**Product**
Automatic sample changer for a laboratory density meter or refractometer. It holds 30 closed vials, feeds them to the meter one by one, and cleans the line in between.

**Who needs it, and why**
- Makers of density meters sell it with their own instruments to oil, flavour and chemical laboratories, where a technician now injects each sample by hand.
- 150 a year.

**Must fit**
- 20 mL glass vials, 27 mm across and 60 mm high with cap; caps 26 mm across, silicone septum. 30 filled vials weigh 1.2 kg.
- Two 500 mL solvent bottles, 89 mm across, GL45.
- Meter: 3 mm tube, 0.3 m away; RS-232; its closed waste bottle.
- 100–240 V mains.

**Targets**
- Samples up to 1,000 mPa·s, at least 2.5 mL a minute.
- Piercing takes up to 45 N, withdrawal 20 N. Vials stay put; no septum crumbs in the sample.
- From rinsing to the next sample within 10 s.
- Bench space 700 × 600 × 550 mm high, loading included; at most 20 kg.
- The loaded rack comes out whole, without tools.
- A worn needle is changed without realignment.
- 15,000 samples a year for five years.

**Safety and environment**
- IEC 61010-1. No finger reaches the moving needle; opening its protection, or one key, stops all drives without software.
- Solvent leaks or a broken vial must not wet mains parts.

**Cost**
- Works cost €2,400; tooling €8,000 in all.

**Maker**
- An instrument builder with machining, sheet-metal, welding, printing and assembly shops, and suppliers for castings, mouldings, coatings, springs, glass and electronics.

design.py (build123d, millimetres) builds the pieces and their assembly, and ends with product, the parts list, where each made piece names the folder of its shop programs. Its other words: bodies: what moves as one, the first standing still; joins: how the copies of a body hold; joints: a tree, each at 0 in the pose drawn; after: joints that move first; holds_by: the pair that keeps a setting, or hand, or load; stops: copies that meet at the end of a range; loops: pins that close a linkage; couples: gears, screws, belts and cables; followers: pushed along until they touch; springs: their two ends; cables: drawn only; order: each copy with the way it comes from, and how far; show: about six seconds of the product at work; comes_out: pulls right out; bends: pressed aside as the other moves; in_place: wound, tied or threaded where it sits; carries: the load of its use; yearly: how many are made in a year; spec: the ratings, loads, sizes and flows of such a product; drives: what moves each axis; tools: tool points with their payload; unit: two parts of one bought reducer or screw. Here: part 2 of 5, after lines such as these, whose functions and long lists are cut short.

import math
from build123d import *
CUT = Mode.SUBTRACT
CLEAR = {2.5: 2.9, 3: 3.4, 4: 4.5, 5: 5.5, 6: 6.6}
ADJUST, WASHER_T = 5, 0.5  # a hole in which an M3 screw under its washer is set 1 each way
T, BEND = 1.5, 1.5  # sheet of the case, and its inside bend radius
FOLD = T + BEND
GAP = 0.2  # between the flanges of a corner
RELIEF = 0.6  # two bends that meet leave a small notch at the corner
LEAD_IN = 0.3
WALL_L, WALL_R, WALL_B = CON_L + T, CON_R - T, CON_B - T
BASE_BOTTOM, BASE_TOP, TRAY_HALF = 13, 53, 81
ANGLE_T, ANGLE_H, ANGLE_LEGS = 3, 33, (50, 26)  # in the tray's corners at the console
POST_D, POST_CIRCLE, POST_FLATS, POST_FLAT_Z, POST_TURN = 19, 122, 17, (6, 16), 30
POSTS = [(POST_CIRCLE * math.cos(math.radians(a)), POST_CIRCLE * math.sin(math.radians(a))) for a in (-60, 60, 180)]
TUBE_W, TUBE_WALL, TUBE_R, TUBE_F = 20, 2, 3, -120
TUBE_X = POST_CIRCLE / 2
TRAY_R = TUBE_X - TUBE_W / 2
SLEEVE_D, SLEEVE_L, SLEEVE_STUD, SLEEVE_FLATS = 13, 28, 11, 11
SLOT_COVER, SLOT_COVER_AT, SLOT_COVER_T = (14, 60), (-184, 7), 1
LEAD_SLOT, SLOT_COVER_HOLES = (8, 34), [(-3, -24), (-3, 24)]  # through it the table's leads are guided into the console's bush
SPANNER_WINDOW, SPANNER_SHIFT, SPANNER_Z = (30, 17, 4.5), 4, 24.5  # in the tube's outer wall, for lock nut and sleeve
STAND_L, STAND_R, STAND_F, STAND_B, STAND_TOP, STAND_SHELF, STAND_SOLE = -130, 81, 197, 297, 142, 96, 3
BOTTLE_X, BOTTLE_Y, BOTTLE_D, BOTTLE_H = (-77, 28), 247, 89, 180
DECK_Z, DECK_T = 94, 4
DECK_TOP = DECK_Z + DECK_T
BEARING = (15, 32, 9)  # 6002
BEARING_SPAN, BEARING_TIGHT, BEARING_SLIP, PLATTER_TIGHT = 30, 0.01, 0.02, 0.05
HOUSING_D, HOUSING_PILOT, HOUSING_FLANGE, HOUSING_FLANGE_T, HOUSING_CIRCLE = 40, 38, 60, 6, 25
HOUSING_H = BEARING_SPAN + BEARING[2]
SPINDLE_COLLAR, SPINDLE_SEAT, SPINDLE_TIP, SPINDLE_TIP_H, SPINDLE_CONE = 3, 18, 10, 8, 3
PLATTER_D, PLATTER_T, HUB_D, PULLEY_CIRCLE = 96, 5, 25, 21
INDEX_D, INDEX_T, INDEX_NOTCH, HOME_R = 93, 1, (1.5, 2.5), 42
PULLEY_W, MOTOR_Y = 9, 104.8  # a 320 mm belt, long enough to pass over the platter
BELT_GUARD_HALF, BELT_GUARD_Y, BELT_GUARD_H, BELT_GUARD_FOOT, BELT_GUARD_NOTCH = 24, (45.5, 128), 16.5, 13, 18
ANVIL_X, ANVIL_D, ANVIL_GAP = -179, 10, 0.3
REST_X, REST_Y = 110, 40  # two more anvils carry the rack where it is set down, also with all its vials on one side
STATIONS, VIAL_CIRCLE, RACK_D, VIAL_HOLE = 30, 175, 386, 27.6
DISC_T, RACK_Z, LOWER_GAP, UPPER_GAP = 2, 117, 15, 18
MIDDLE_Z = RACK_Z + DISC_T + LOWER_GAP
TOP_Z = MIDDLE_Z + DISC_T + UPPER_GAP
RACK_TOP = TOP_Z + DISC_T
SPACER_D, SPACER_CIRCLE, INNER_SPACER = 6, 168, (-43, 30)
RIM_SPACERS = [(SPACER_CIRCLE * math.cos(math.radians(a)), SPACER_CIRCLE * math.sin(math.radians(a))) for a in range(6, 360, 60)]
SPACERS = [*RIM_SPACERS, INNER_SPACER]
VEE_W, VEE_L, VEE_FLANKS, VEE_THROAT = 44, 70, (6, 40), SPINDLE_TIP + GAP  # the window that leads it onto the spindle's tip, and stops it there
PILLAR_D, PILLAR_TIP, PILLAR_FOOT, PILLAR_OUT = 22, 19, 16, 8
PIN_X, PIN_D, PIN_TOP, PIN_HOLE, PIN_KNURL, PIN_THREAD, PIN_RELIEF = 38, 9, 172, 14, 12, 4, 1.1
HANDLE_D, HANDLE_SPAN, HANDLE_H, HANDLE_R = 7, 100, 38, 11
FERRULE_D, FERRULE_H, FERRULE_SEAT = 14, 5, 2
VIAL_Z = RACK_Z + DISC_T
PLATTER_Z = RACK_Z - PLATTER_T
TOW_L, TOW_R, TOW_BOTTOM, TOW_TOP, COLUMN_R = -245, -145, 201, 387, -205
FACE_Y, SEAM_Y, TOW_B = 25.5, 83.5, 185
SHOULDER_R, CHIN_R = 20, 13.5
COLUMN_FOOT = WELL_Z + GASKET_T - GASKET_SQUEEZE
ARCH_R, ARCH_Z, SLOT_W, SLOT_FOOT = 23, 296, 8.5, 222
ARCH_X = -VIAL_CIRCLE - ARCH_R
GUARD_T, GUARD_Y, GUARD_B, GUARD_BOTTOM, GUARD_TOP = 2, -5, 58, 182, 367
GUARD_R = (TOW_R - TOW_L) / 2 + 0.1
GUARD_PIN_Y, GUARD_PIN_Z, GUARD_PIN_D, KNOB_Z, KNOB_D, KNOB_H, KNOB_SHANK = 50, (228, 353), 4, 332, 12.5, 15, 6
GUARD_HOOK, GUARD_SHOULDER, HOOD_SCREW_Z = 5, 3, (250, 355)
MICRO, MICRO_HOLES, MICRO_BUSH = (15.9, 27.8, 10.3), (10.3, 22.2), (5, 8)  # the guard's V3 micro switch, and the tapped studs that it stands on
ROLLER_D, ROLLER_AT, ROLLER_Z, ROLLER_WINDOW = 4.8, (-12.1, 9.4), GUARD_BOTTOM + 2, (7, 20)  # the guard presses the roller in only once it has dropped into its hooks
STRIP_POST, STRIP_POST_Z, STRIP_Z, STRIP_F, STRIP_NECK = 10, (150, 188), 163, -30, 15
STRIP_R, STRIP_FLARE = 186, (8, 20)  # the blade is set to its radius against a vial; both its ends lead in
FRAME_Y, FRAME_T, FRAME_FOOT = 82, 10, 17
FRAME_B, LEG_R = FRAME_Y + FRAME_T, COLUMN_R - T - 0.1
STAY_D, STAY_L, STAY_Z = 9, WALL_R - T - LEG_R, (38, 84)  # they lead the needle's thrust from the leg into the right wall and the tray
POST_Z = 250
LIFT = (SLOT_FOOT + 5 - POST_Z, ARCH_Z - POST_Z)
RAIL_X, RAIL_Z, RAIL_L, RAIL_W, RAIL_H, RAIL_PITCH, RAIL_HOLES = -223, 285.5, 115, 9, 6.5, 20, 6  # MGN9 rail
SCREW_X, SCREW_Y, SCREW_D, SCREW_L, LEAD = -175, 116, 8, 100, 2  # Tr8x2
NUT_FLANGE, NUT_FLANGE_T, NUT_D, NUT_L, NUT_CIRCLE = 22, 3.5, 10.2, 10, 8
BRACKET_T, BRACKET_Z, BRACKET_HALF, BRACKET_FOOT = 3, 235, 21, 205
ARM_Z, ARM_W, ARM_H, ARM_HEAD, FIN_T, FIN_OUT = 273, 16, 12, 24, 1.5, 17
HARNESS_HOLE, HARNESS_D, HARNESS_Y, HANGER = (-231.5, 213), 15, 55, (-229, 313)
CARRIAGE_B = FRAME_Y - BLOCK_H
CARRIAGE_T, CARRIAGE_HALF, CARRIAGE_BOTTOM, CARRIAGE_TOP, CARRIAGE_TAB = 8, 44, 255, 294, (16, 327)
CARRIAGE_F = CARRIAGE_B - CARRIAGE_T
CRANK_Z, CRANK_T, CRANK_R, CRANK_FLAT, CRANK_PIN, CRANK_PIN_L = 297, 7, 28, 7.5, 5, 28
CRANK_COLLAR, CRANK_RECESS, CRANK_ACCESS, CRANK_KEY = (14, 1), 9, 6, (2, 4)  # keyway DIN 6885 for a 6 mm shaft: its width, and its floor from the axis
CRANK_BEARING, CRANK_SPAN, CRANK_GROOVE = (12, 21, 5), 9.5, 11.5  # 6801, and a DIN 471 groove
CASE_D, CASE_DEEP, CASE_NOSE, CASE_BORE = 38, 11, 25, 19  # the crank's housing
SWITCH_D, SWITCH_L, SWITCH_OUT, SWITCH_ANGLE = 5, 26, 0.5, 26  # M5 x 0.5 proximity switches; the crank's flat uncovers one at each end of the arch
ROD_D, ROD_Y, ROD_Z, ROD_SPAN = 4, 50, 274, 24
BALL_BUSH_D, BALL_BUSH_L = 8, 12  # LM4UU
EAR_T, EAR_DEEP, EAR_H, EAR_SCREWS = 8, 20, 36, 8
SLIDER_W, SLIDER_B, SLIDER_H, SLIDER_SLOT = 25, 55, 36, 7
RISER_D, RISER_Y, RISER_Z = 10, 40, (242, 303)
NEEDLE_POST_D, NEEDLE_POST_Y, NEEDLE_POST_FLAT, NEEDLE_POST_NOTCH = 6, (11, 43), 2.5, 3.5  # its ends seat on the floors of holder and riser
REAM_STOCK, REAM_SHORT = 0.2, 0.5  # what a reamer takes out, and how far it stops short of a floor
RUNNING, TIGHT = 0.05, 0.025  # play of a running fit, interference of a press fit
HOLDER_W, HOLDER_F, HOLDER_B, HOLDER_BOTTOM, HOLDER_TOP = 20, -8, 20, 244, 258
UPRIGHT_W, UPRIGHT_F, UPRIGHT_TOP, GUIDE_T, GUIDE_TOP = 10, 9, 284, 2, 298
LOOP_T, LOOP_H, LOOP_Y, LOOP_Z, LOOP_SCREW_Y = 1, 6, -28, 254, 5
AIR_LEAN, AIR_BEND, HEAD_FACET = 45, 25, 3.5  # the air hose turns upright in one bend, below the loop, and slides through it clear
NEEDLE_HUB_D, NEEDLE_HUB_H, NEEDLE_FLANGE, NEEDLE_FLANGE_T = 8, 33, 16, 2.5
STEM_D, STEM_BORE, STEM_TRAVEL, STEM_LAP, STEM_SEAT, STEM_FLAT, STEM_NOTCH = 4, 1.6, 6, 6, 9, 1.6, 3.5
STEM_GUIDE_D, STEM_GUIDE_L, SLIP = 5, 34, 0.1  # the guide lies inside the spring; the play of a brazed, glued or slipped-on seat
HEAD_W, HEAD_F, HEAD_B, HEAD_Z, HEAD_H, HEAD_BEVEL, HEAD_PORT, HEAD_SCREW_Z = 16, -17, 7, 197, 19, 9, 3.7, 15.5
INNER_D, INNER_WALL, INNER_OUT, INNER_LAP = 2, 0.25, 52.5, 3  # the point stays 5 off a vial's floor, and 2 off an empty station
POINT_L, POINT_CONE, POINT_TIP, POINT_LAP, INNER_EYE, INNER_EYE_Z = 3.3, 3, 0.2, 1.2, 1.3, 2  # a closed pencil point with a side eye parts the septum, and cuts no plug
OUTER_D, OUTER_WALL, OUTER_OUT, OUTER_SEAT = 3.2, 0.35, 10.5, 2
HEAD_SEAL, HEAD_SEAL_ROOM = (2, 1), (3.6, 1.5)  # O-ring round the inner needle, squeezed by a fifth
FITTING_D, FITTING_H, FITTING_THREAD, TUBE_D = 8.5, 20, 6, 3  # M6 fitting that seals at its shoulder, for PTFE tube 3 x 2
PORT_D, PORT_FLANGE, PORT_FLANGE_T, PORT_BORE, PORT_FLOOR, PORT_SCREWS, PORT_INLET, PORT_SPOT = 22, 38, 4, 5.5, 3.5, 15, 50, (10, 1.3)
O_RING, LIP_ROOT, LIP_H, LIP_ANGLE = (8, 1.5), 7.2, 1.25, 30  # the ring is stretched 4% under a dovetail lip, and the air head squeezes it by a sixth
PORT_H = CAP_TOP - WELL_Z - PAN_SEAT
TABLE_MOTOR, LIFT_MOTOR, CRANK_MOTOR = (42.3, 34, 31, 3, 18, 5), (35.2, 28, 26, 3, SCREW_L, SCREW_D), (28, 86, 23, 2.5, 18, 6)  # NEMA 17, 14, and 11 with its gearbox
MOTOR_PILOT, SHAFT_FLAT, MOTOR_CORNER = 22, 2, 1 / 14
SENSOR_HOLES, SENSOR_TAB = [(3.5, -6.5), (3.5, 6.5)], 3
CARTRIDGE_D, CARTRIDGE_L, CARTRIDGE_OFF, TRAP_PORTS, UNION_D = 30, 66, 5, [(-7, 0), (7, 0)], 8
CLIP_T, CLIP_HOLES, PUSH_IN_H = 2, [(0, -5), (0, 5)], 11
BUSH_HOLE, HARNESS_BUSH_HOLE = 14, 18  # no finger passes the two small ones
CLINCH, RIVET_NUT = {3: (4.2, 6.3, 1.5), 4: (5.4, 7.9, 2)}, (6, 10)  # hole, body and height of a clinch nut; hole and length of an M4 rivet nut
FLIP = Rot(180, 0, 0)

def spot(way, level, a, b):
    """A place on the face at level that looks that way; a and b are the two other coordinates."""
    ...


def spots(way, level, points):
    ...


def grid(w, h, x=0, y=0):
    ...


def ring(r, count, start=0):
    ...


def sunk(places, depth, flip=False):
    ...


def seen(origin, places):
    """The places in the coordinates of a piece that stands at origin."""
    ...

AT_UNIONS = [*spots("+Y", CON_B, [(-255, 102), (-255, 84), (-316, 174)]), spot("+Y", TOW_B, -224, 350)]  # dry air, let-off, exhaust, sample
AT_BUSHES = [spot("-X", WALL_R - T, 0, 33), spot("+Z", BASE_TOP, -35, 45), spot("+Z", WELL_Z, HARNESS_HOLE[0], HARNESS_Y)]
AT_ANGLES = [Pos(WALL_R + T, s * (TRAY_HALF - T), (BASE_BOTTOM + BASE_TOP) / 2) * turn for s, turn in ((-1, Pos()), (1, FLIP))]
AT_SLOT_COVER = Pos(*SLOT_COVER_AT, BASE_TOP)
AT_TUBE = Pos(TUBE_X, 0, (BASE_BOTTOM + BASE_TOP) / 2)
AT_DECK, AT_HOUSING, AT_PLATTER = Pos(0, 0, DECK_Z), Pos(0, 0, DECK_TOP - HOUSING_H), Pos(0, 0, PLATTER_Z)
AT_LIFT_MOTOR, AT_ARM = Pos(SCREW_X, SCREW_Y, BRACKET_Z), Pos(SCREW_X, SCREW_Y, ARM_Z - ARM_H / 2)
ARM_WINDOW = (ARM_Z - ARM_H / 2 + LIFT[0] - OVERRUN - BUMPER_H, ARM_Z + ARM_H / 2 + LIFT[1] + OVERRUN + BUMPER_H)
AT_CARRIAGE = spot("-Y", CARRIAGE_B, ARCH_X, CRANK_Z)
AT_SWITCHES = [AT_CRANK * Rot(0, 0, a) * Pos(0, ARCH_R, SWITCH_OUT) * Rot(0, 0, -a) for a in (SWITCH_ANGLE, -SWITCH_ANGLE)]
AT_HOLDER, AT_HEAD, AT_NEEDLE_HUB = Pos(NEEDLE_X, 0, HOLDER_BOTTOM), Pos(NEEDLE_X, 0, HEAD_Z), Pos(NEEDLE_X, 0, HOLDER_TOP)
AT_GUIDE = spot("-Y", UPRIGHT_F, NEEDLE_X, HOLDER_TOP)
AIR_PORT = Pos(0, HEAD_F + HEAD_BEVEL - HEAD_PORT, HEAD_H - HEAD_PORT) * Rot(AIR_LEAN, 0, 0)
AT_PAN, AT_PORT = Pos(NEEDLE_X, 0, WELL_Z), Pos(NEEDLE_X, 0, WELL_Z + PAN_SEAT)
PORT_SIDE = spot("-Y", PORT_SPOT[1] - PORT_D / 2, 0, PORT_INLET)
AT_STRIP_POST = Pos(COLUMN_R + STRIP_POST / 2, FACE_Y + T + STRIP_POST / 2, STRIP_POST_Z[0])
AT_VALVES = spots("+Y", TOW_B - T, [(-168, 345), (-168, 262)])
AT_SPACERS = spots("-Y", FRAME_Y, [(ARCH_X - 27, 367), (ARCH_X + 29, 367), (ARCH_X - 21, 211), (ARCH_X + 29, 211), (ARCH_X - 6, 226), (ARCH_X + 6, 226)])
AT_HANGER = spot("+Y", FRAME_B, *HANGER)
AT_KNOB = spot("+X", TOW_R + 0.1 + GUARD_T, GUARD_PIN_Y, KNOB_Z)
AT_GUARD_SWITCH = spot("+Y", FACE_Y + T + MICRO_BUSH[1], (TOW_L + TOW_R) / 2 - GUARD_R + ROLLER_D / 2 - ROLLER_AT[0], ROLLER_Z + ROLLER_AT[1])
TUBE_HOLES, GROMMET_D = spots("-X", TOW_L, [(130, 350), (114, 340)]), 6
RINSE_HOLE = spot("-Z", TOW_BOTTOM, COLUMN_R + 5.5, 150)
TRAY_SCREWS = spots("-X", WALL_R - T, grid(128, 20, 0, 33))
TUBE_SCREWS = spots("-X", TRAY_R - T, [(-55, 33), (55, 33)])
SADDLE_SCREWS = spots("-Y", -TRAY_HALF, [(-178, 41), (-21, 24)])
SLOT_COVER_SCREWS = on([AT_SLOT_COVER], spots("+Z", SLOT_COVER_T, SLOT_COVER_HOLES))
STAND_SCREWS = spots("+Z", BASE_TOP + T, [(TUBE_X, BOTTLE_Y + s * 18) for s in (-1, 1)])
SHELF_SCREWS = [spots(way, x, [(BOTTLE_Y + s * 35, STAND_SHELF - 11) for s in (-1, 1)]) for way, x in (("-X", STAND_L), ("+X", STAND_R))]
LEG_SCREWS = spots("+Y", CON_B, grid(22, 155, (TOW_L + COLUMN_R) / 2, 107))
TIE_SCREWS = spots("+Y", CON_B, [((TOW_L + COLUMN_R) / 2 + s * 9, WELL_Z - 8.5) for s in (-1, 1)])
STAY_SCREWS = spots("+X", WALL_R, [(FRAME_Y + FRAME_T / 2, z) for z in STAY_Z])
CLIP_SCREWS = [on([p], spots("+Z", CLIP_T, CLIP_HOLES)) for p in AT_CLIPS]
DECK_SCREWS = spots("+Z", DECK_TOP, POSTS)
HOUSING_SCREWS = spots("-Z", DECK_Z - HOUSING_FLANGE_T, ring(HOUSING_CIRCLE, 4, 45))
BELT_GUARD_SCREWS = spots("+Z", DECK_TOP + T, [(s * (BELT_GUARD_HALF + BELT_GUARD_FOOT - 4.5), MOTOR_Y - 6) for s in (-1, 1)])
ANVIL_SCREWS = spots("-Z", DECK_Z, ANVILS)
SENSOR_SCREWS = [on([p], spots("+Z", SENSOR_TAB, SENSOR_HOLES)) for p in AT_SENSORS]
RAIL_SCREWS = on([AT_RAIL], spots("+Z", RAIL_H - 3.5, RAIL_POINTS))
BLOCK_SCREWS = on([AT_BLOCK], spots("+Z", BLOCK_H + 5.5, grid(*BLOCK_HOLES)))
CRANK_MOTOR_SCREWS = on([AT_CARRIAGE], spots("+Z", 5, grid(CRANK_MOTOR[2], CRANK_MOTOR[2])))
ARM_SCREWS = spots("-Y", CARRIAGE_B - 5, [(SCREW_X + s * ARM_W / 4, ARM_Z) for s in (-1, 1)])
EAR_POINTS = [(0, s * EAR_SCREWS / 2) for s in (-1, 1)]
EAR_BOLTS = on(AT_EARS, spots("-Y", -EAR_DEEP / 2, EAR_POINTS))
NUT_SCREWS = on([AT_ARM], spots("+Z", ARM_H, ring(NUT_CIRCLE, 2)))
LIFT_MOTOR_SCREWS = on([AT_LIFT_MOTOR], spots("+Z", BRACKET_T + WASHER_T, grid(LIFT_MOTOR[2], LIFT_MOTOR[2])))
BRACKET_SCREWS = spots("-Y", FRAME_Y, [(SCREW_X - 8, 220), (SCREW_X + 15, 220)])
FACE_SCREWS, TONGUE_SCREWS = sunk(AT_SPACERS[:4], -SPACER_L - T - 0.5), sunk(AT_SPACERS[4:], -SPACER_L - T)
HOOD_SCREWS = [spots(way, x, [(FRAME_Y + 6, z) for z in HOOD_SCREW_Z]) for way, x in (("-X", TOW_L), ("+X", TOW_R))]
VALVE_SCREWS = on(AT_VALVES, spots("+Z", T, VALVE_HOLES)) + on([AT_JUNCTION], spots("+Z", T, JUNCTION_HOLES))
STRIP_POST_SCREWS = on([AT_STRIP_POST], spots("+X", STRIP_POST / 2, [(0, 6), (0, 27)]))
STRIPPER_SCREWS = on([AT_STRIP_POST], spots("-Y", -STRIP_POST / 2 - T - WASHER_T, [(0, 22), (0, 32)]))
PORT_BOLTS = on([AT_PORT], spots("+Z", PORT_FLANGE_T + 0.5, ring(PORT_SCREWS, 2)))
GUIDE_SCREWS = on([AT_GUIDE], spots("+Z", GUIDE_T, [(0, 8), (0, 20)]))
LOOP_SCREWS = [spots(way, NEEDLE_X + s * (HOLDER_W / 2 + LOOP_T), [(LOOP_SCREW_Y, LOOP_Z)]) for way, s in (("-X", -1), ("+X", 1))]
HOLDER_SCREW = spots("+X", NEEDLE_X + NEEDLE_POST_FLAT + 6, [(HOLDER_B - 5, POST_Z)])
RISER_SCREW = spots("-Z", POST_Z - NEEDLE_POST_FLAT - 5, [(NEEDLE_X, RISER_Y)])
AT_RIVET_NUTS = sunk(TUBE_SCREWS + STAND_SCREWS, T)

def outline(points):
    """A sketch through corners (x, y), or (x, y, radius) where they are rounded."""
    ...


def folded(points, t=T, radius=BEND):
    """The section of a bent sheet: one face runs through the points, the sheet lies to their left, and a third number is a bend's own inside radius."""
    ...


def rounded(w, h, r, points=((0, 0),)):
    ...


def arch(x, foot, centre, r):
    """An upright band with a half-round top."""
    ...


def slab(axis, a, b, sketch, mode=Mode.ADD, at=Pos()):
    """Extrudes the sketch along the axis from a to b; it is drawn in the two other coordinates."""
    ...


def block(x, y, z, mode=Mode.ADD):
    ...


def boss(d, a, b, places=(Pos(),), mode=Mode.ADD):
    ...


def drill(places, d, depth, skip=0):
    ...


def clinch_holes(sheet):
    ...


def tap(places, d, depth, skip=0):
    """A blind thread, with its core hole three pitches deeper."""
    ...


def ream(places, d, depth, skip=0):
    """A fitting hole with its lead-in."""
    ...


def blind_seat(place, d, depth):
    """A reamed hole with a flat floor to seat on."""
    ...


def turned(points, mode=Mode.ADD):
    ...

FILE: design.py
# Base

def make_tray():
    low = BASE_TOP - FOLD - RELIEF
    with BuildPart() as tray:
        slab("X", WALL_R + FOLD + RELIEF, TRAY_R - FOLD - RELIEF, folded([(TRAY_HALF, low), (TRAY_HALF, BASE_TOP), (-TRAY_HALF, BASE_TOP), (-TRAY_HALF, low)]))
        slab("Y", FOLD + RELIEF - TRAY_HALF, TRAY_HALF - FOLD - RELIEF, folded([(TRAY_R, BASE_BOTTOM + 3), (TRAY_R, BASE_TOP), (WALL_R, BASE_TOP), (WALL_R, BASE_BOTTOM + 3)]))
        for side in (-1, 1):
            block((WALL_R, TRAY_R), (side * TRAY_HALF, side * (TRAY_HALF - T)), (BASE_BOTTOM, low))
        clinch_holes("Tray")
        drill(TUBE_SCREWS + sunk(TRAY_SCREWS, T), CLEAR[4], T)
        drill(SADDLE_SCREWS, CLEAR[3], T)
        drill(spots("+Z", BASE_TOP, POSTS[2:]), CLEAR[6], T)
        drill(AT_BUSHES[:1], BUSH_HOLE + 4, T, T)
        drill(AT_BUSHES[1:2], BUSH_HOLE, T)
        slab("Z", 0, -T, rounded(*LEAD_SLOT, 3), CUT, AT_SLOT_COVER)
    return tray.part


ANGLE_THREADS = seen(AT_ANGLES[0], sunk(TRAY_SCREWS[:2], 2 * T))


def make_corner_angle():
    with BuildPart() as angle:  # it leads the moment of the tray's side flange into the screws in the console's wall
        slab("Z", -ANGLE_H / 2, ANGLE_H / 2, folded([(0, ANGLE_LEGS[1]), (0, 0), (ANGLE_LEGS[0], 0)], ANGLE_T, ANGLE_T))
        drill(ANGLE_THREADS, 4, ANGLE_T)
        drill(seen(AT_ANGLES[0], SADDLE_SCREWS[:1]), CLEAR[3], ANGLE_T, T)
    return angle.part


def make_slot_cover():
    with BuildPart() as cover:
        slab("Z", 0, SLOT_COVER_T, rounded(*SLOT_COVER, 1))
        drill(seen(AT_SLOT_COVER, SLOT_COVER_SCREWS), CLEAR[3], SLOT_COVER_T)
    return cover.part


SPANNER_WINDOWS = [(y + SPANNER_SHIFT, SPANNER_Z - (BASE_BOTTOM + BASE_TOP) / 2) for _, y in POSTS[:2]]


def make_side_tube():
    h = BASE_TOP - BASE_BOTTOM
    with BuildPart() as tube:
        slab("Y", TUBE_F, STAND_B, rounded(TUBE_W, h, TUBE_R))
        slab("Y", TUBE_F, STAND_B, rounded(TUBE_W - 2 * TUBE_WALL, h - 2 * TUBE_WALL, TUBE_R - TUBE_WALL), CUT)
        drill(spots("+Z", h / 2, [(0, y) for _, y in POSTS[:2]]), CLEAR[6], TUBE_WALL)
        drill(spots("-Z", -h / 2, [(0, y) for _, y in POSTS[:2]]), SLEEVE_D + 0.5, TUBE_WALL)
        drill(seen(AT_TUBE, AT_RIVET_NUTS), RIVET_NUT[0], TUBE_WALL)
        slab("X", TUBE_W / 2 - TUBE_WALL, TUBE_W / 2, rounded(*SPANNER_WINDOW, SPANNER_WINDOWS), CUT)
    return tube.part


POST_H = DECK_Z - BASE_TOP
POST = [(0, 0), (POST_D / 2, 0, 0.5), (POST_D / 2, POST_H, 0.5), (0, POST_H)]


def make_post():
    with BuildPart() as post:
        turned(POST)
        tap([FLIP], 6, 12)
        tap([Pos(0, 0, POST_H)], 5, 10)
        for side in (-1, 1):
            block((side * POST_FLATS / 2, side * POST_D), (-POST_D, POST_D), POST_FLAT_Z, CUT)
    return post.part


SLEEVE = [(0, 0), (SLEEVE_D / 2, 0, 0.5), (SLEEVE_D / 2, SLEEVE_L, 0.5), (2.3, SLEEVE_L), (2.3, SLEEVE_L + 2), (3, SLEEVE_L + 2), (3, SLEEVE_L + SLEEVE_STUD, 0.7), (0, SLEEVE_L + SLEEVE_STUD)]
SLEEVE_FLAT_H = 9


def make_foot_sleeve():
    with BuildPart() as sleeve:
        turned(SLEEVE)
        tap([FLIP], 6, 17)
        for side in (-1, 1):
            block((side * SLEEVE_FLATS / 2, side * SLEEVE_D), (-SLEEVE_D, SLEEVE_D), (0, SLEEVE_FLAT_H), CUT)
    return sleeve.part


def make_bottle_stand():
    with BuildPart() as stand:
        slab("Y", STAND_F, STAND_B, folded([(TRAY_R + 2, BASE_TOP), (STAND_R, BASE_TOP), (STAND_R, STAND_TOP), (STAND_L, STAND_TOP), (STAND_L, STAND_SOLE), (STAND_L + 22, STAND_SOLE)]))
        drill(spots("+Z", STAND_TOP, [(x, BOTTLE_Y) for x in BOTTLE_X]), BOTTLE_D + 1, T)
        drill(STAND_SCREWS, CLEAR[4], T)
        drill(sum(SHELF_SCREWS, []), CLEAR[3], T)
    return stand.part


def make_bottle_shelf():
    with BuildPart() as shelf:
        slab("Y", STAND_F, STAND_B, folded([(STAND_R - T, STAND_SHELF - 18), (STAND_R - T, STAND_SHELF), (STAND_L + T, STAND_SHELF), (STAND_L + T, STAND_SHELF - 18)]))
        clinch_holes("Bottle shelf")
    return shelf.part


# Table drive

def make_deck():
    nose, edge, back = ANVIL_X - 9, TUBE_X + 11, BELT_GUARD_Y[1] + 4
    tip, half = REST_X + ANVIL_D, REST_Y + ANVIL_D
    with BuildPart() as deck:
        slab("Z", 0, DECK_T, outline([(nose, -12, 6), (edge, -120, 10), (edge, -half, 10), (tip, -half, 10), (tip, half, 10), (edge, half, 10), (edge, back, 10), (-30, back, 20), (nose, 12, 6)]))
        drill([Pos(0, 0, DECK_T)], HOUSING_PILOT + GAP, DECK_T)
        with BuildSketch():  # the motor slides to tension the belt
            with Locations((0, MOTOR_Y)):
                SlotCenterToCenter(3, MOTOR_PILOT + 1, rotation=90)
                with GridLocations(TABLE_MOTOR[2], TABLE_MOTOR[2], 2, 2):
                    SlotCenterToCenter(3, CLEAR[3], rotation=90)
        extrude(amount=DECK_T, mode=CUT)
        drill(seen(AT_DECK, DECK_SCREWS), CLEAR[5], DECK_T)
        drill(seen(AT_DECK, ANVIL_SCREWS), CLEAR[4], DECK_T)
        drill(seen(AT_DECK, HOUSING_SCREWS), 4, DECK_T, HOUSING_FLANGE_T)
        drill(seen(AT_DECK, sunk(SENSOR_SCREWS[0] + SENSOR_SCREWS[1], SENSOR_TAB) + sunk(BELT_GUARD_SCREWS, T)), 3, DECK_T)
    return deck.part


def make_belt_guard():
    half, foot, (front, back), top = BELT_GUARD_HALF, BELT_GUARD_HALF + BELT_GUARD_FOOT, BELT_GUARD_Y, BELT_GUARD_H
    with BuildPart() as guard:
        slab("Y", front, back - FOLD - RELIEF, folded([(foot, T), (half, T), (half, top), (-half, top), (-half, T), (-foot, T)]))
        slab("X", FOLD + RELIEF - half, half - FOLD - RELIEF, folded([(back, 1), (back, top), (back - 6, top)]))
        block((-BELT_GUARD_NOTCH, BELT_GUARD_NOTCH), (front, PLATTER_D / 2 + 2), (top - T, top), CUT)  # for the platter
        drill(seen(Pos(0, 0, DECK_TOP), BELT_GUARD_SCREWS), CLEAR[3], T)
    return guard.part


SEAT_R = (BEARING[1] - BEARING_TIGHT) / 2
HOUSING = [(SEAT_R, 0, 0.5), (HOUSING_D / 2, 0, 0.5), (HOUSING_D / 2, HOUSING_H - DECK_T - HOUSING_FLANGE_T), (HOUSING_FLANGE / 2, HOUSING_H - DECK_T - HOUSING_FLANGE_T, 0.5),
           (HOUSING_FLANGE / 2, HOUSING_H - DECK_T, 0.5), (HOUSING_PILOT / 2, HOUSING_H - DECK_T), (HOUSING_PILOT / 2, HOUSING_H, 0.5), (SEAT_R, HOUSING_H, 0.5),
           (SEAT_R, BEARING_SPAN), (14, BEARING_SPAN), (14, BEARING[2]), (SEAT_R, BEARING[2])]


def make_housing():
    with BuildPart() as housing:
        turned(HOUSING)
        drill(seen(AT_HOUSING, HOUSING_SCREWS), CLEAR[4], HOUSING_FLANGE_T)
    return housing.part


CLIP_Z = -HOUSING_H - 0.5  # DIN 471 groove, under the wave washer
SPINDLE_H = RACK_Z - DECK_TOP
FREE_R = (BEARING[0] - BEARING_SLIP) / 2  # it slips through both inner rings, so no press force crosses the balls; the upper ring is bonded, and the wave washer shifts the lower one
PLATTER_SEAT_R, TIP_R = (SPINDLE_SEAT + PLATTER_TIGHT) / 2, (SPINDLE_TIP - RUNNING) / 2
SPINDLE = [(0, CLIP_Z - 3), (FREE_R, CLIP_Z - 3, 0.7), (FREE_R, CLIP_Z - 1.1), (7.15, CLIP_Z - 1.1), (7.15, CLIP_Z), (FREE_R, CLIP_Z), (FREE_R, 0),
           (10, 0), (10, SPINDLE_COLLAR), (PLATTER_SEAT_R, SPINDLE_COLLAR), (PLATTER_SEAT_R, SPINDLE_H - 0.5, 0.7), (TIP_R, SPINDLE_H - 0.5),
           (TIP_R, SPINDLE_H + SPINDLE_TIP_H, SPINDLE_CONE), (0, SPINDLE_H + SPINDLE_TIP_H)]


def make_spindle():
    with BuildPart() as spindle:
        turned(SPINDLE)
    return spindle.part


HUB_Z = DECK_TOP + SPINDLE_COLLAR - PLATTER_Z
PLATTER = [(SPINDLE_SEAT / 2, HUB_Z, 0.5), (HUB_D / 2 - 0.02, HUB_Z, 0.5), (HUB_D / 2 - 0.02, 0), (PLATTER_D / 2, 0, 0.5), (PLATTER_D / 2, PLATTER_T, 0.5), (SPINDLE_SEAT / 2, PLATTER_T, 0.5)]


def make_platter():
    with BuildPart() as platter:
        turned(PLATTER)
        drill(spots("+Z", PLATTER_T, ring(PULLEY_CIRCLE, 3, 60)), 3, PLATTER_T)
        drill(spots("+Z", PLATTER_T, [(PIN_X, 0)]), PIN_THREAD, PLATTER_T)
    return platter.part


def make_index_disc():
    with BuildPart() as disc:
        with BuildSketch():
            Circle(INDEX_D / 2)
            Circle(HUB_D / 2 + 0.1, mode=CUT)
            with PolarLocations(INDEX_D / 2, STATIONS):
                Rectangle(2 * INDEX_NOTCH[1], INDEX_NOTCH[0], mode=CUT)
            with PolarLocations(HOME_R, 1, 240):
                Circle(0.8, mode=CUT)
            with PolarLocations(PULLEY_CIRCLE, 3, 60):
                Circle(CLEAR[3] / 2, mode=CUT)
        extrude(amount=INDEX_T)
    return disc.part


ANVIL_H = RACK_Z - ANVIL_GAP - DECK_TOP
ANVIL = [(0, 0), (ANVIL_D / 2, 0, 0.3), (ANVIL_D / 2, ANVIL_H, 1), (0, ANVIL_H)]


def make_anvil():
    with BuildPart() as anvil:  # it backs the rack under the needle's thrust, or while the rack is slid on and off
        turned(ANVIL)
        tap([FLIP], 4, 10)
    return anvil.part


# Rack

def rack_disc(centre, pin, spacers=SPACERS, vials=True, handle=False):
    with BuildPart() as disc:
        with BuildSketch():
            Circle(RACK_D / 2)
            Circle(centre / 2, mode=CUT)
            with Locations((PIN_X, 0)):
                Circle(pin / 2, mode=CUT)
            with Locations(*spacers):
                Circle(CLEAR[3] / 2, mode=CUT)
            if vials:
                with PolarLocations(VIAL_CIRCLE, STATIONS):
                    Circle(VIAL_HOLE / 2, mode=CUT)
            if handle:
                with GridLocations(0, HANDLE_SPAN, 1, 2):
                    Circle(CLEAR[4] / 2, mode=CUT)
        extrude(amount=DISC_T)
    return disc.part


def make_bottom_disc():
    flank = [(0, VEE_THROAT / 2), (-VEE_FLANKS[0], VEE_THROAT / 2, 10), (-VEE_FLANKS[1], VEE_W / 2, 10), (-VEE_L, VEE_W / 2, 10)]
    with BuildPart() as disc:
        add(rack_disc(VEE_THROAT, 5.1, RIM_SPACERS, vials=False))
        slab("Z", 0, DISC_T, outline(flank + [(x, -y, *r) for x, y, *r in flank[::-1]]), CUT)
    return disc.part


def make_middle_disc():
    return rack_disc(PILLAR_FOOT + GAP, PIN_HOLE)


def make_top_disc():
    return rack_disc(PILLAR_TIP + GAP, PIN_HOLE, handle=True)


LOWER_SPACER = [(0, 0), (SPACER_D / 2, 0, 0.3), (SPACER_D / 2, LOWER_GAP, 0.3), (0, LOWER_GAP)]
UPPER_SPACER = [(0, 0), (SPACER_D / 2, 0, 0.3), (SPACER_D / 2, UPPER_GAP, 0.3), (0, UPPER_GAP)]


def make_lower_spacer():
    with BuildPart() as spacer:
        turned(LOWER_SPACER)
        drill([FLIP], 3, LOWER_GAP)
    return spacer.part


def make_upper_spacer():
    with BuildPart() as spacer:
        turned(UPPER_SPACER)
        drill([FLIP], 3.2, UPPER_GAP)
    return spacer.part


PILLAR_H, PILLAR_SHOULDER = RACK_TOP + PILLAR_OUT - MIDDLE_Z, TOP_Z - MIDDLE_Z
PILLAR = [(0, 0), (PILLAR_FOOT / 2, 0, 0.3), (PILLAR_FOOT / 2, DISC_T), (PILLAR_D / 2, DISC_T, 0.3), (PILLAR_D / 2, PILLAR_SHOULDER, 0.3), (PILLAR_TIP / 2, PILLAR_SHOULDER),
          (PILLAR_TIP / 2, PILLAR_H - 5), (PILLAR_TIP / 2 - 1, PILLAR_H - 2), (PILLAR_TIP / 2 - 3.5, PILLAR_H), (0, PILLAR_H)]


def make_centre_pillar():
    with BuildPart() as pillar:
        turned(PILLAR)
    return pillar.part


PIN_H, PIN_LOW, PIN_NECK = PIN_TOP - VIAL_Z, -DISC_T - PLATTER_T - 0.5, (0.3 - DISC_T - PIN_RELIEF, 0.3 - DISC_T)
RACK_PIN = [(0, PIN_LOW), (PIN_THREAD / 2, PIN_LOW, 1), (PIN_THREAD / 2, PIN_NECK[0]), (1.5, PIN_NECK[0]), (1.5, PIN_NECK[1]), (2.5, PIN_NECK[1]), (2.5, 0),
            (PIN_D / 2, 0, 0.3), (PIN_D / 2, PIN_H, 1), (0, PIN_H)]


def make_rack_pin():
    with BuildPart() as pin:  # knurled at the top; it clocks the rack and clamps it to the platter
        turned(RACK_PIN)
    return pin.part


def make_handle():
    half = HANDLE_SPAN / 2
    with BuildPart() as handle:
        with BuildLine(Plane.YZ):
            FilletPolyline((-half, 0), (-half, HANDLE_H), (half, HANDLE_H), (half, 0), radius=HANDLE_R)
        with BuildSketch():
            with Locations((0, -half)):
                Circle(HANDLE_D / 2)
        sweep()
        tap(spots("-Z", 0, [(0, -half), (0, half)]), 4, 9)
    return handle.part


FERRULE = [(0, 0), (FERRULE_D / 2, 0), (FERRULE_D / 2, FERRULE_H, 0.8), (0, FERRULE_H)]


def make_ferrule():
    with BuildPart() as ferrule:
        turned(FERRULE)
        drill([FLIP], CLEAR[4], FERRULE_H)
        drill([Pos(0, 0, FERRULE_H)], HANDLE_D + 0.1, FERRULE_H - FERRULE_SEAT)
    return ferrule.part


# Tower

HOOD = [(TOW_R, TOW_BOTTOM, CHIN_R), (TOW_R, TOW_TOP, SHOULDER_R), (TOW_L, TOW_TOP, SHOULDER_R)]
HOOD_BENDS = [(x, z, r - T) for x, z, r in HOOD]


def make_face_plate():
    with BuildPart() as face:
        slab("Y", FACE_Y, FACE_Y + T, outline([(COLUMN_R, COLUMN_FOOT), (COLUMN_R, TOW_BOTTOM, BEND), *HOOD, (TOW_L, COLUMN_FOOT)]))
        slab("Y", FACE_Y, FACE_Y + T, arch(ARCH_X, SLOT_FOOT, ARCH_Z, ARCH_R + SLOT_W / 2), CUT)
        drill(FACE_SCREWS, CLEAR[3], T, 0.5)
    return face.part


def make_tongue():
    with BuildPart() as tongue:
        slab("Y", FACE_Y, FACE_Y + T, arch(ARCH_X, SLOT_FOOT + GAP, ARCH_Z, ARCH_R - SLOT_W / 2))
        drill(TONGUE_SCREWS, CLEAR[3], T)
    return tongue.part


def make_front_hood():
    with BuildPart() as hood:
        slab("Y", FACE_Y + T, SEAM_Y, folded([(COLUMN_R, COLUMN_FOOT), (COLUMN_R, TOW_BOTTOM), *HOOD_BENDS, (TOW_L, COLUMN_FOOT)]))
        clinch_holes("Front hood")
        slab("X", TOW_L, TOW_L + T, rounded(*ROLLER_WINDOW, 1, [(AT_GUARD_SWITCH.position.Y + MICRO[2] / 2, ROLLER_Z)]), CUT)
    return hood.part


def make_rear_hood():
    with BuildPart() as hood:
        slab("Y", SEAM_Y + 2 * GAP, TOW_B - T, folded([(TOW_L + T + GAP, TOW_BOTTOM), *HOOD_BENDS, (TOW_L, TOW_BOTTOM)]))
        block((TOW_L + T, COLUMN_R + 2), (SEAM_Y, FRAME_B + GAP), (TOW_BOTTOM, TOW_BOTTOM + T), CUT)
        drill(sum(HOOD_SCREWS, []), CLEAR[3], T)
        drill(TUBE_HOLES + [RINSE_HOLE], GROMMET_D, T)
    return hood.part


def make_tower_back():
    with BuildPart() as back:
        slab("Y", TOW_B - T, TOW_B, outline([*HOOD, (TOW_L, TOW_BOTTOM)]))
        drill(VALVE_SCREWS, CLEAR[3], T)
        drill(sunk(AT_VALVES, -T), FITTING_D + 0.5, T)
        drill(AT_UNIONS[3:], UNION_D + GAP, T)
    return back.part


def make_guard():
    x, r = (TOW_L + TOW_R) / 2, GUARD_R + GUARD_T
    with BuildPart() as guard:
        with BuildSketch(Plane.XY.offset(GUARD_BOTTOM)):
            with Locations((x, GUARD_Y + r)):
                SlotCenterToCenter(2 * r, 2 * r, rotation=90)
                SlotCenterToCenter(2 * r, 2 * GUARD_R, rotation=90, mode=CUT)
            split(bisect_by=Plane.XZ.offset(-GUARD_B), keep=Keep.TOP)
        extrude(amount=GUARD_TOP - GUARD_BOTTOM)
        with BuildSketch(Plane.YZ.offset(x)):  # it slides onto its pins from the front, and drops into these hooks
            with Locations(*[(GUARD_B, z - GUARD_HOOK) for z in GUARD_PIN_Z]):
                SlotCenterToCenter(2 * (GUARD_B - GUARD_PIN_Y), GUARD_PIN_D + GAP)
            with Locations(*[(GUARD_PIN_Y, z - GUARD_HOOK / 2) for z in GUARD_PIN_Z]):
                SlotCenterToCenter(GUARD_HOOK, GUARD_PIN_D + GAP, rotation=90)
        extrude(amount=r, both=True, mode=CUT)
        drill([AT_KNOB], CLEAR[3], GUARD_T)
    return guard.part

def make_frame_plate():
    left, right, leg, low, top = TOW_L + T + 0.1, TOW_R - T - 0.1, LEG_R, TOW_BOTTOM + T + 0.5, TOW_TOP - T - 0.5
    half, arm = CRANK_MOTOR[0] / 2 + 2, SCREW_X + ARM_W / 2 + 2
    head = CRANK_Z + ARCH_R + LIFT[1] + 7
    with BuildPart() as plate:
        slab("Y", FRAME_Y, FRAME_B, outline([(left, FRAME_FOOT, 2), (leg, FRAME_FOOT, 2), (leg, low, 3), (right, low, CHIN_R), (right, top, SHOULDER_R), (left, top, SHOULDER_R)]))
        slab("Y", FRAME_Y, FRAME_B, outline([(ARCH_X - half, ARM_WINDOW[0], 3), (arm, ARM_WINDOW[0], 3), (arm, ARM_WINDOW[1], 3), (ARCH_X + half, ARM_WINDOW[1], 2),
                                             (ARCH_X + half, head, 3), (ARCH_X - half, head, 3)]), CUT)
        drill(spots("-Y", FRAME_Y, [HARNESS_HOLE]), HARNESS_D, FRAME_T)
        drill([*AT_SPACERS, AT_HANGER] + sunk(RAIL_SCREWS, RAIL_H - 3.5) + sunk(SENSOR_SCREWS[2] + SENSOR_SCREWS[3], SENSOR_TAB), 3, FRAME_T)
        drill(LEG_SCREWS, 4, FRAME_T, T)
        drill(CLIP_SCREWS[1], 3, FRAME_T, CLIP_T + T)
        drill(BRACKET_SCREWS, CLEAR[3], FRAME_T)
        drill(TIE_SCREWS, CLEAR[4], FRAME_T, T)
        tap(sum(HOOD_SCREWS, []), 3, 8, T + 0.1)
        tap(STAY_SCREWS, 4, 10.5, T + STAY_L)
    return plate.part


STAY = [(0, 0), (STAY_D / 2, 0, 0.3), (STAY_D / 2, STAY_L, 0.3), (0, STAY_L)]


def make_leg_stay():
    with BuildPart() as stay:
        turned(STAY)
        drill([FLIP], CLEAR[4], STAY_L)
    return stay.part


def make_motor_bracket():
    wall = FRAME_B - SCREW_Y
    with BuildPart() as bracket:  # the motor floats on it, and is tightened with the nut run down, in line with the rail
        slab("X", -BRACKET_HALF, BRACKET_HALF, folded([(BRACKET_HALF - 1, BRACKET_T), (wall, BRACKET_T), (wall, BRACKET_FOOT - BRACKET_Z)], BRACKET_T, BRACKET_T))
        drill([Pos(0, 0, BRACKET_T)], MOTOR_PILOT + ADJUST - 3, BRACKET_T)
        drill(seen(AT_LIFT_MOTOR, LIFT_MOTOR_SCREWS), ADJUST, BRACKET_T, WASHER_T)
        drill(seen(AT_LIFT_MOTOR, BRACKET_SCREWS), 3, BRACKET_T, FRAME_T)
    return bracket.part


FIN_Y = FRAME_B + 4.5 - FIN_T / 2 - SCREW_Y
ARM_OUTLINE = [(-ARM_W / 2, CARRIAGE_B - SCREW_Y), (ARM_W / 2, CARRIAGE_B - SCREW_Y), (ARM_W / 2, FIN_Y, 2.5), (FIN_OUT, FIN_Y), (FIN_OUT, FIN_Y + FIN_T), (ARM_W / 2, FIN_Y + FIN_T, 2.5),
               (ARM_W / 2, -ARM_HEAD / 2 + 1, 2.2), (ARM_HEAD / 2, -ARM_HEAD / 2 + 5, 2), (ARM_HEAD / 2, ARM_HEAD / 2, 6), (-ARM_HEAD / 2, ARM_HEAD / 2, 6),
               (-ARM_HEAD / 2, -ARM_HEAD / 2 + 5, 2), (-ARM_W / 2, -ARM_HEAD / 2 + 1, 2.2)]


def make_nut_arm():
    with BuildPart() as arm:  # its fin breaks the lift's light barriers
        slab("Z", 0, ARM_H, outline(ARM_OUTLINE))
        drill([Pos(0, 0, ARM_H)], NUT_D + 0.3, ARM_H)
        drill(seen(AT_ARM, NUT_SCREWS), CLEAR[3], ARM_H)
        tap(seen(AT_ARM, ARM_SCREWS), 3, 9, 5)
    return arm.part


CARRIAGE_OUTLINE = [(x, z - CRANK_Z, r) for x, z, r in [(-CARRIAGE_HALF, CARRIAGE_BOTTOM, 1), (CARRIAGE_HALF, CARRIAGE_BOTTOM, 1), (CARRIAGE_HALF, CARRIAGE_TOP, 1), (CARRIAGE_TAB[0], CARRIAGE_TOP, 5.5),
                    (CARRIAGE_TAB[0], CARRIAGE_TAB[1], 3), (-CARRIAGE_TAB[0], CARRIAGE_TAB[1], 3), (-CARRIAGE_TAB[0], CARRIAGE_TOP, 5.5), (-CARRIAGE_HALF, CARRIAGE_TOP, 1)]]
CARRIAGE_SCREWS = [(BLOCK_SCREWS, 3, 6, 5.5), (ARM_SCREWS, 3, 6, 5), (CRANK_MOTOR_SCREWS, 2.5, 5, 5)]  # thread, counterbore, and the metal under the head


def make_carriage():
    with BuildPart() as carriage:
        slab("Z", 0, CARRIAGE_T, outline(CARRIAGE_OUTLINE))
        ream([FLIP], CASE_NOSE, CARRIAGE_T)
        drill(seen(AT_CARRIAGE, AT_SWITCHES), SWITCH_D, CARRIAGE_T, SWITCH_OUT)
        for screws, d, head, grip in CARRIAGE_SCREWS:
            drill(seen(AT_CARRIAGE, screws), CLEAR[d], grip)
            drill(seen(AT_CARRIAGE, screws), head, CARRIAGE_T - grip, grip - CARRIAGE_T)
        drill(seen(AT_CARRIAGE, sunk(EAR_BOLTS, EAR_DEEP)), 3, CARRIAGE_T)
    return carriage.part


EAR_EYES = spots("+X", EAR_T / 2, [(ROD_Y - CARRIAGE_F + EAR_DEEP / 2, s * ROD_SPAN / 2) for s in (-1, 1)])


def make_rod_ear():
    with BuildPart() as ear:
        Box(EAR_T, EAR_DEEP, EAR_H)
        ream(EAR_EYES, ROD_D - TIGHT, EAR_T)
        drill(spots("-Y", -EAR_DEEP / 2, EAR_POINTS), CLEAR[3], EAR_DEEP)
    return ear.part


CASE_SEAT_R, CASE_PILOT_R, CASE_PILOT_Z = (CRANK_BEARING[1] - BEARING_TIGHT) / 2, (MOTOR_PILOT + RUNNING) / 2, 2.2 - CASE_DEEP
CASE_NOSE_R, CASE_WEB = (CASE_NOSE - RUNNING) / 2, (CARRIAGE_T - CRANK_SPAN, CARRIAGE_T - CRANK_BEARING[2])
CASE_OUTSIDE = [(CASE_D / 2, -CASE_DEEP), (CASE_D / 2, 0), (CASE_NOSE_R, 0), (CASE_NOSE_R, CARRIAGE_T, 0.5)]
CASE_INSIDE = [(CASE_SEAT_R, CARRIAGE_T, LEAD_IN), (CASE_SEAT_R, CASE_WEB[1]), (CASE_BORE / 2, CASE_WEB[1]), (CASE_BORE / 2, CASE_WEB[0]), (CASE_SEAT_R, CASE_WEB[0]),
               (CASE_SEAT_R, CASE_PILOT_Z + 0.5), (CASE_PILOT_R, CASE_PILOT_Z), (CASE_PILOT_R, -CASE_DEEP, LEAD_IN)]


def make_crank_housing():
    with BuildPart() as housing:  # its two bearings take the needle's thrust off the gearbox
        turned(CASE_OUTSIDE + CASE_INSIDE)
        Box(CRANK_MOTOR[0], CRANK_MOTOR[0], 2 * CASE_DEEP, mode=Mode.INTERSECT)
        drill(spots("+Z", 0, motor_points(CRANK_MOTOR)), CLEAR[2.5], CASE_DEEP)
    return housing.part


CRANK_CLIP_Z, CRANK_FACE = -CRANK_BEARING[2] - CRANK_SPAN, CRANK_COLLAR[1] + CRANK_T
CRANK_END, CRANK_BORE = CRANK_CLIP_Z - 2.1, CRANK_MOTOR[5] + RUNNING
CRANK_FREE_R = (CRANK_BEARING[0] - BEARING_SLIP) / 2  # it slips through both inner rings by hand; the front ring is bonded, and collar and circlip hold it
CRANK = [(0, CRANK_END), (CRANK_FREE_R, CRANK_END, LEAD_IN), (CRANK_FREE_R, CRANK_CLIP_Z - 1.1), (CRANK_GROOVE / 2, CRANK_CLIP_Z - 1.1), (CRANK_GROOVE / 2, CRANK_CLIP_Z), (CRANK_FREE_R, CRANK_CLIP_Z),
         (CRANK_FREE_R, 0), (CRANK_COLLAR[0] / 2, 0), (CRANK_COLLAR[0] / 2, CRANK_COLLAR[1]),
         (CRANK_R, CRANK_COLLAR[1], 0.3), (CRANK_R, CRANK_FACE, 0.3), (0, CRANK_FACE)]
CRANK_EYE, CRANK_WINDOWS = Pos(-ARCH_R, 0, CRANK_FACE), spots("+Z", CRANK_FACE, grid(CRANK_MOTOR[2], CRANK_MOTOR[2])[:2])


def make_crank():
    with BuildPart() as crank:  # it carries the needle over the arch, and is the switches' vane
        turned(CRANK)
        block((CRANK_FLAT, CRANK_R), (-CRANK_R, CRANK_R), (0, CRANK_FACE), CUT)
        drill([Pos(0, 0, CRANK_FACE)], CRANK_RECESS, CRANK_T)
        ream([Pos(0, 0, CRANK_END) * FLIP], CRANK_BORE, CRANK_FACE - CRANK_END)
        block((0, CRANK_KEY[1]), (-CRANK_KEY[0] / 2, CRANK_KEY[0] / 2), (CRANK_END, CRANK_FACE), CUT)
        ream([CRANK_EYE], CRANK_PIN - TIGHT, CRANK_T)
        drill(CRANK_WINDOWS, CRANK_ACCESS, CRANK_T)  # for the motor's screws
    return crank.part


SLIDER_F = SLIDER_B - SLIDER_W - RISER_Y
SLOT_END = POST_Z + ARCH_R + 0.5 - ROD_Z
SLIDER_RODS = spots("+X", SLIDER_W / 2, [(ROD_Y - RISER_Y, s * ROD_SPAN / 2) for s in (-1, 1)])


def make_slider():
    with BuildPart() as slider:  # it runs across on ball bushes; these, the riser and the crank pin get lithium grease
        block((-SLIDER_W / 2, SLIDER_W / 2), (SLIDER_F, SLIDER_F + SLIDER_W), (-SLIDER_H / 2, SLIDER_H / 2))
        ream([Pos(0, 0, SLIDER_H / 2)], RISER_D, SLIDER_H)
        ream(SLIDER_RODS, BALL_BUSH_D + BEARING_SLIP, SLIDER_W)
        slab("Y", SLIDER_F, 0, arch(0, -SLIDER_H / 2, SLOT_END, SLIDER_SLOT / 2), CUT)
    return slider.part


RISER_H, RISER_SEAT = RISER_Z[1] - RISER_Z[0], NEEDLE_POST_Y[1] - RISER_Y + RISER_D / 2
RISER = [(0, 0), ((RISER_D - RUNNING) / 2, 0, 0.5), ((RISER_D - RUNNING) / 2, RISER_H, 0.5), (0, RISER_H)]
RISER_EYES = spots("-Y", -RISER_D / 2, [(0, z - RISER_Z[0]) for z in (POST_Z, CRANK_Z)])


def make_riser():
    with BuildPart() as riser:
        turned(RISER)
        blind_seat(RISER_EYES[0], NEEDLE_POST_D, RISER_SEAT)
        drill(RISER_EYES[1:], CRANK_PIN + RUNNING, RISER_D)
        drill([FLIP], 3, POST_Z - RISER_Z[0])
    return riser.part


NEEDLE_POST_L = NEEDLE_POST_Y[1] - NEEDLE_POST_Y[0]
NEEDLE_POST_CHAMFER, NEEDLE_POST_NOTCHES = REAM_SHORT, [screw.position.Y - NEEDLE_POST_Y[0] for screw in HOLDER_SCREW + RISER_SCREW]
NEEDLE_POST = [(0, 0), *[(NEEDLE_POST_D / 2 - 0.015, z, NEEDLE_POST_CHAMFER) for z in (0, NEEDLE_POST_L)], (0, NEEDLE_POST_L)]


def make_needle_post():
    flat, across = (NEEDLE_POST_FLAT, NEEDLE_POST_D), (-NEEDLE_POST_D, NEEDLE_POST_D)
    front, rear = [(z - NEEDLE_POST_NOTCH / 2, z + NEEDLE_POST_NOTCH / 2) for z in NEEDLE_POST_NOTCHES]
    with BuildPart() as post:  # each set screw finds its notch only with the post pushed home
        turned(NEEDLE_POST)
        block(flat, across, front, CUT)
        block(across, flat, rear, CUT)
    return post.part


def make_stripper_post():
    h = STRIP_POST_Z[1] - STRIP_POST_Z[0]
    with BuildPart() as post:
        block((-STRIP_POST / 2, STRIP_POST / 2), (-STRIP_POST / 2, STRIP_POST / 2), (0, h))
        drill(seen(AT_STRIP_POST, STRIP_POST_SCREWS), CLEAR[3], STRIP_POST)
        drill(seen(AT_STRIP_POST, STRIPPER_SCREWS), 3, STRIP_POST, T + WASHER_T)
    return post.part


def make_stripper():
    x, y, (out, along) = (COLUMN_R + 1, COLUMN_R + STRIP_NECK), FACE_Y + T, STRIP_FLARE
    with BuildPart() as stripper:  # the blade lies over the vial's shoulder; its edge is tumbled round
        slab("Z", STRIP_Z, STRIP_Z + T, outline([(x[0], STRIP_F, 2), (x[1], STRIP_F, 2), (x[1] + out, STRIP_F + along), (x[1] + out, y - 8 - along), (x[1], y - 8), (x[0], y - 8)]))
        boss(2 * STRIP_R, STRIP_Z, STRIP_Z + T, mode=CUT)
        slab("X", *x, folded([(y - 9, STRIP_Z), (y, STRIP_Z), (y, STRIP_POST_Z[1])]))
        drill(STRIPPER_SCREWS, ADJUST, T, WASHER_T)
    return stripper.part


LIP_Z, LIP_R = PORT_H - LIP_H, LIP_ROOT / 2 + LIP_H * math.tan(math.radians(LIP_ANGLE))
RINSE_PORT = [(0, 0), (PORT_FLANGE / 2, 0, 0.5), (PORT_FLANGE / 2, PORT_FLANGE_T, 0.5), (PORT_D / 2, PORT_FLANGE_T), (PORT_D / 2, LIP_Z, 0.5), (LIP_ROOT / 2, LIP_Z), (LIP_R, PORT_H), (0, PORT_H)]


def make_rinse_port():
    with BuildPart() as port:  # solvent enters at the top, and washes the needles on its way down to their tip
        turned(RINSE_PORT)
        ream([Pos(0, 0, PORT_H)], PORT_BORE, PORT_H - PORT_FLOOR)
        drill(seen(AT_PORT, PORT_BOLTS), CLEAR[4], PORT_FLANGE_T, 0.5)  # wide, so that the port is set under the needle
        drill([PORT_SIDE], *PORT_SPOT, -PORT_SPOT[1])
        drill([PORT_SIDE], 6, FITTING_THREAD + 0.5)
        drill([PORT_SIDE], 5, PORT_D / 2 - PORT_SPOT[1])
    return port.part


# Needle head

HOLDER_OUTLINE = [(-HOLDER_W / 2, HOLDER_F, 2), (HOLDER_W / 2, HOLDER_F, 2), (HOLDER_W / 2, HOLDER_B, 1), (-HOLDER_W / 2, HOLDER_B, 1)]
UPRIGHT_OUTLINE = [(-UPRIGHT_W / 2, UPRIGHT_F), (UPRIGHT_W / 2, UPRIGHT_F), (UPRIGHT_W / 2, HOLDER_B), (-UPRIGHT_W / 2, HOLDER_B)]
HOLDER_H, POST_BORE = HOLDER_TOP - HOLDER_BOTTOM, HOLDER_B - NEEDLE_POST_Y[0]
HOLDER_EYE = spot("+Y", HOLDER_B, 0, POST_Z - HOLDER_BOTTOM)
HOLDER_SIDE = spot("+X", HOLDER_W / 2, HOLDER_SCREW[0].position.Y, POST_Z - HOLDER_BOTTOM)
STEM_GUIDE_Z = HEAD_Z + HEAD_H + STEM_TRAVEL
STEM_GUIDE_SEAT = STEM_GUIDE_Z + STEM_GUIDE_L - HOLDER_BOTTOM


def make_holder():
    with BuildPart() as holder:
        slab("Z", 0, HOLDER_H, outline(HOLDER_OUTLINE))
        slab("Z", HOLDER_H, UPRIGHT_TOP - HOLDER_BOTTOM, outline(UPRIGHT_OUTLINE))
        drill([FLIP], STEM_D + GAP, HOLDER_H)
        ream([FLIP], STEM_GUIDE_D + SLIP, STEM_GUIDE_SEAT)
        blind_seat(HOLDER_EYE, NEEDLE_POST_D, POST_BORE)
        ream([HOLDER_EYE], NEEDLE_POST_D, LEAD_IN)
        drill([HOLDER_SIDE], 3, HOLDER_W / 2)
        drill(seen(AT_HOLDER, LOOP_SCREWS[1]), 3, HOLDER_W, LOOP_T)
        drill(seen(AT_HOLDER, GUIDE_SCREWS), 3, HOLDER_B - UPRIGHT_F, GUIDE_T)
    return holder.part


def make_guide_tube():
    with BuildPart() as tube:  # it guides the stem down to the air head, and is its stop
        boss(STEM_GUIDE_D, 0, STEM_GUIDE_L)
        boss(STEM_D + SLIP, 0, STEM_GUIDE_L, mode=CUT)
    return tube.part


def make_guide_strip():
    with BuildPart() as strip:  # the flat of the hub's flange slides on it
        slab("Z", 0, GUIDE_T, rounded(UPRIGHT_W, GUIDE_TOP - HOLDER_TOP - 2, 1, [(0, (GUIDE_TOP - HOLDER_TOP) / 2 + 1)]))
        drill(seen(AT_GUIDE, GUIDE_SCREWS), CLEAR[3], GUIDE_T)
    return strip.part


def make_tube_loop():
    r, end = HOLDER_W / 2, LOOP_SCREW_Y + 4.5
    with BuildPart() as loop:
        with BuildSketch():
            with Locations((0, LOOP_Y + 2 * r)):
                SlotCenterToCenter(4 * r, 2 * (r + LOOP_T), rotation=90)
                SlotCenterToCenter(4 * r, 2 * r, rotation=90, mode=CUT)
            split(bisect_by=Plane.XZ.offset(-end), keep=Keep.TOP)
        extrude(amount=LOOP_H / 2, both=True)
        drill(spots("+X", r + LOOP_T, [(LOOP_SCREW_Y, 0)]), CLEAR[3], 2 * (r + LOOP_T))
    return loop.part


NEEDLE_HUB = [(0, 0), (NEEDLE_HUB_D / 2, 0, 0.3), (NEEDLE_HUB_D / 2, NEEDLE_HUB_H - 9), (NEEDLE_HUB_D / 2 + 1, NEEDLE_HUB_H - 8), (NEEDLE_HUB_D / 2 + 1, NEEDLE_HUB_H - NEEDLE_FLANGE_T),
              (NEEDLE_FLANGE / 2, NEEDLE_HUB_H - NEEDLE_FLANGE_T, 0.3), (NEEDLE_FLANGE / 2, NEEDLE_HUB_H, 0.3), (0, NEEDLE_HUB_H)]
HUB_FLAT = UPRIGHT_F - GUIDE_T - 0.1


def make_needle_hub():
    with BuildPart() as hub:
        turned(NEEDLE_HUB)
        drill([FLIP], 2, NEEDLE_HUB_H)
        ream([FLIP], STEM_D + SLIP, STEM_LAP)
        tap([Pos(0, 0, NEEDLE_HUB_H)], 6, FITTING_THREAD + 0.5)
        block((-NEEDLE_FLANGE, NEEDLE_FLANGE), (HUB_FLAT, NEEDLE_FLANGE), (0, NEEDLE_HUB_H), CUT)
    return hub.part


STEM_Z = HEAD_Z + HEAD_H - STEM_SEAT
STEM_L, STEM_NOTCH_Z = HOLDER_TOP + STEM_LAP - STEM_Z, HEAD_Z + HEAD_SCREW_Z - STEM_Z
STEM = [(STEM_BORE / 2, 0), (STEM_D / 2, 0), (STEM_D / 2, STEM_L, 0.3), (STEM_BORE / 2, STEM_L)]


def make_stem():
    with BuildPart() as stem:  # hub and inner needle are brazed to its open ends, each home on a shoulder; the three are changed as one
        turned(STEM)
        drill([FLIP], INNER_D + SLIP, INNER_LAP)
        block((STEM_FLAT, STEM_D), (-STEM_D, STEM_D), (STEM_NOTCH_Z - STEM_NOTCH / 2, STEM_NOTCH_Z + STEM_NOTCH / 2), CUT)  # the set screw in it holds and clocks the air head
    return stem.part


HEAD_OUTLINE = [(HEAD_F, 0), (HEAD_B, 0), (HEAD_B, HEAD_H), (HEAD_F + HEAD_BEVEL, HEAD_H), (HEAD_F, HEAD_H - HEAD_BEVEL)]
HEAD_CORNER = [(HEAD_W / 2 - HEAD_FACET, HEAD_F), (HEAD_W / 2, HEAD_F + HEAD_FACET)]
HEAD_SIDE = spot("+X", HEAD_W / 2, 0, HEAD_SCREW_Z)


def make_air_head():
    with BuildPart() as head:  # it seats on the cap or the port's O-ring; air runs down between the two needles
        slab("X", -HEAD_W / 2, HEAD_W / 2, outline(HEAD_OUTLINE))
        for side in (-1, 1):
            slab("Z", 0, HEAD_H, outline([(side * HEAD_W / 2, HEAD_F), *[(side * x, y) for x, y in HEAD_CORNER]]), CUT)
        drill([FLIP], OUTER_D - 2 * OUTER_WALL, HEAD_H)
        drill([FLIP], OUTER_D + SLIP, OUTER_SEAT)
        ream([Pos(0, 0, HEAD_H)], STEM_D + SLIP, STEM_SEAT)
        drill([Pos(0, 0, HEAD_H)], *HEAD_SEAL_ROOM, STEM_SEAT)
        drill([HEAD_SIDE], 3, HEAD_W / 2)
        tap([AIR_PORT], 6, FITTING_THREAD + 0.5)
        drill([AIR_PORT], 1.5, 15.5)
    return head.part


INNER_L, OUTER_L = INNER_OUT - POINT_L + HEAD_H - STEM_SEAT + INNER_LAP, OUTER_OUT + OUTER_SEAT
SPIGOT_R, NOSE_R = (INNER_D - SLIP) / 2 - INNER_WALL, (INNER_D + SLIP) / 2
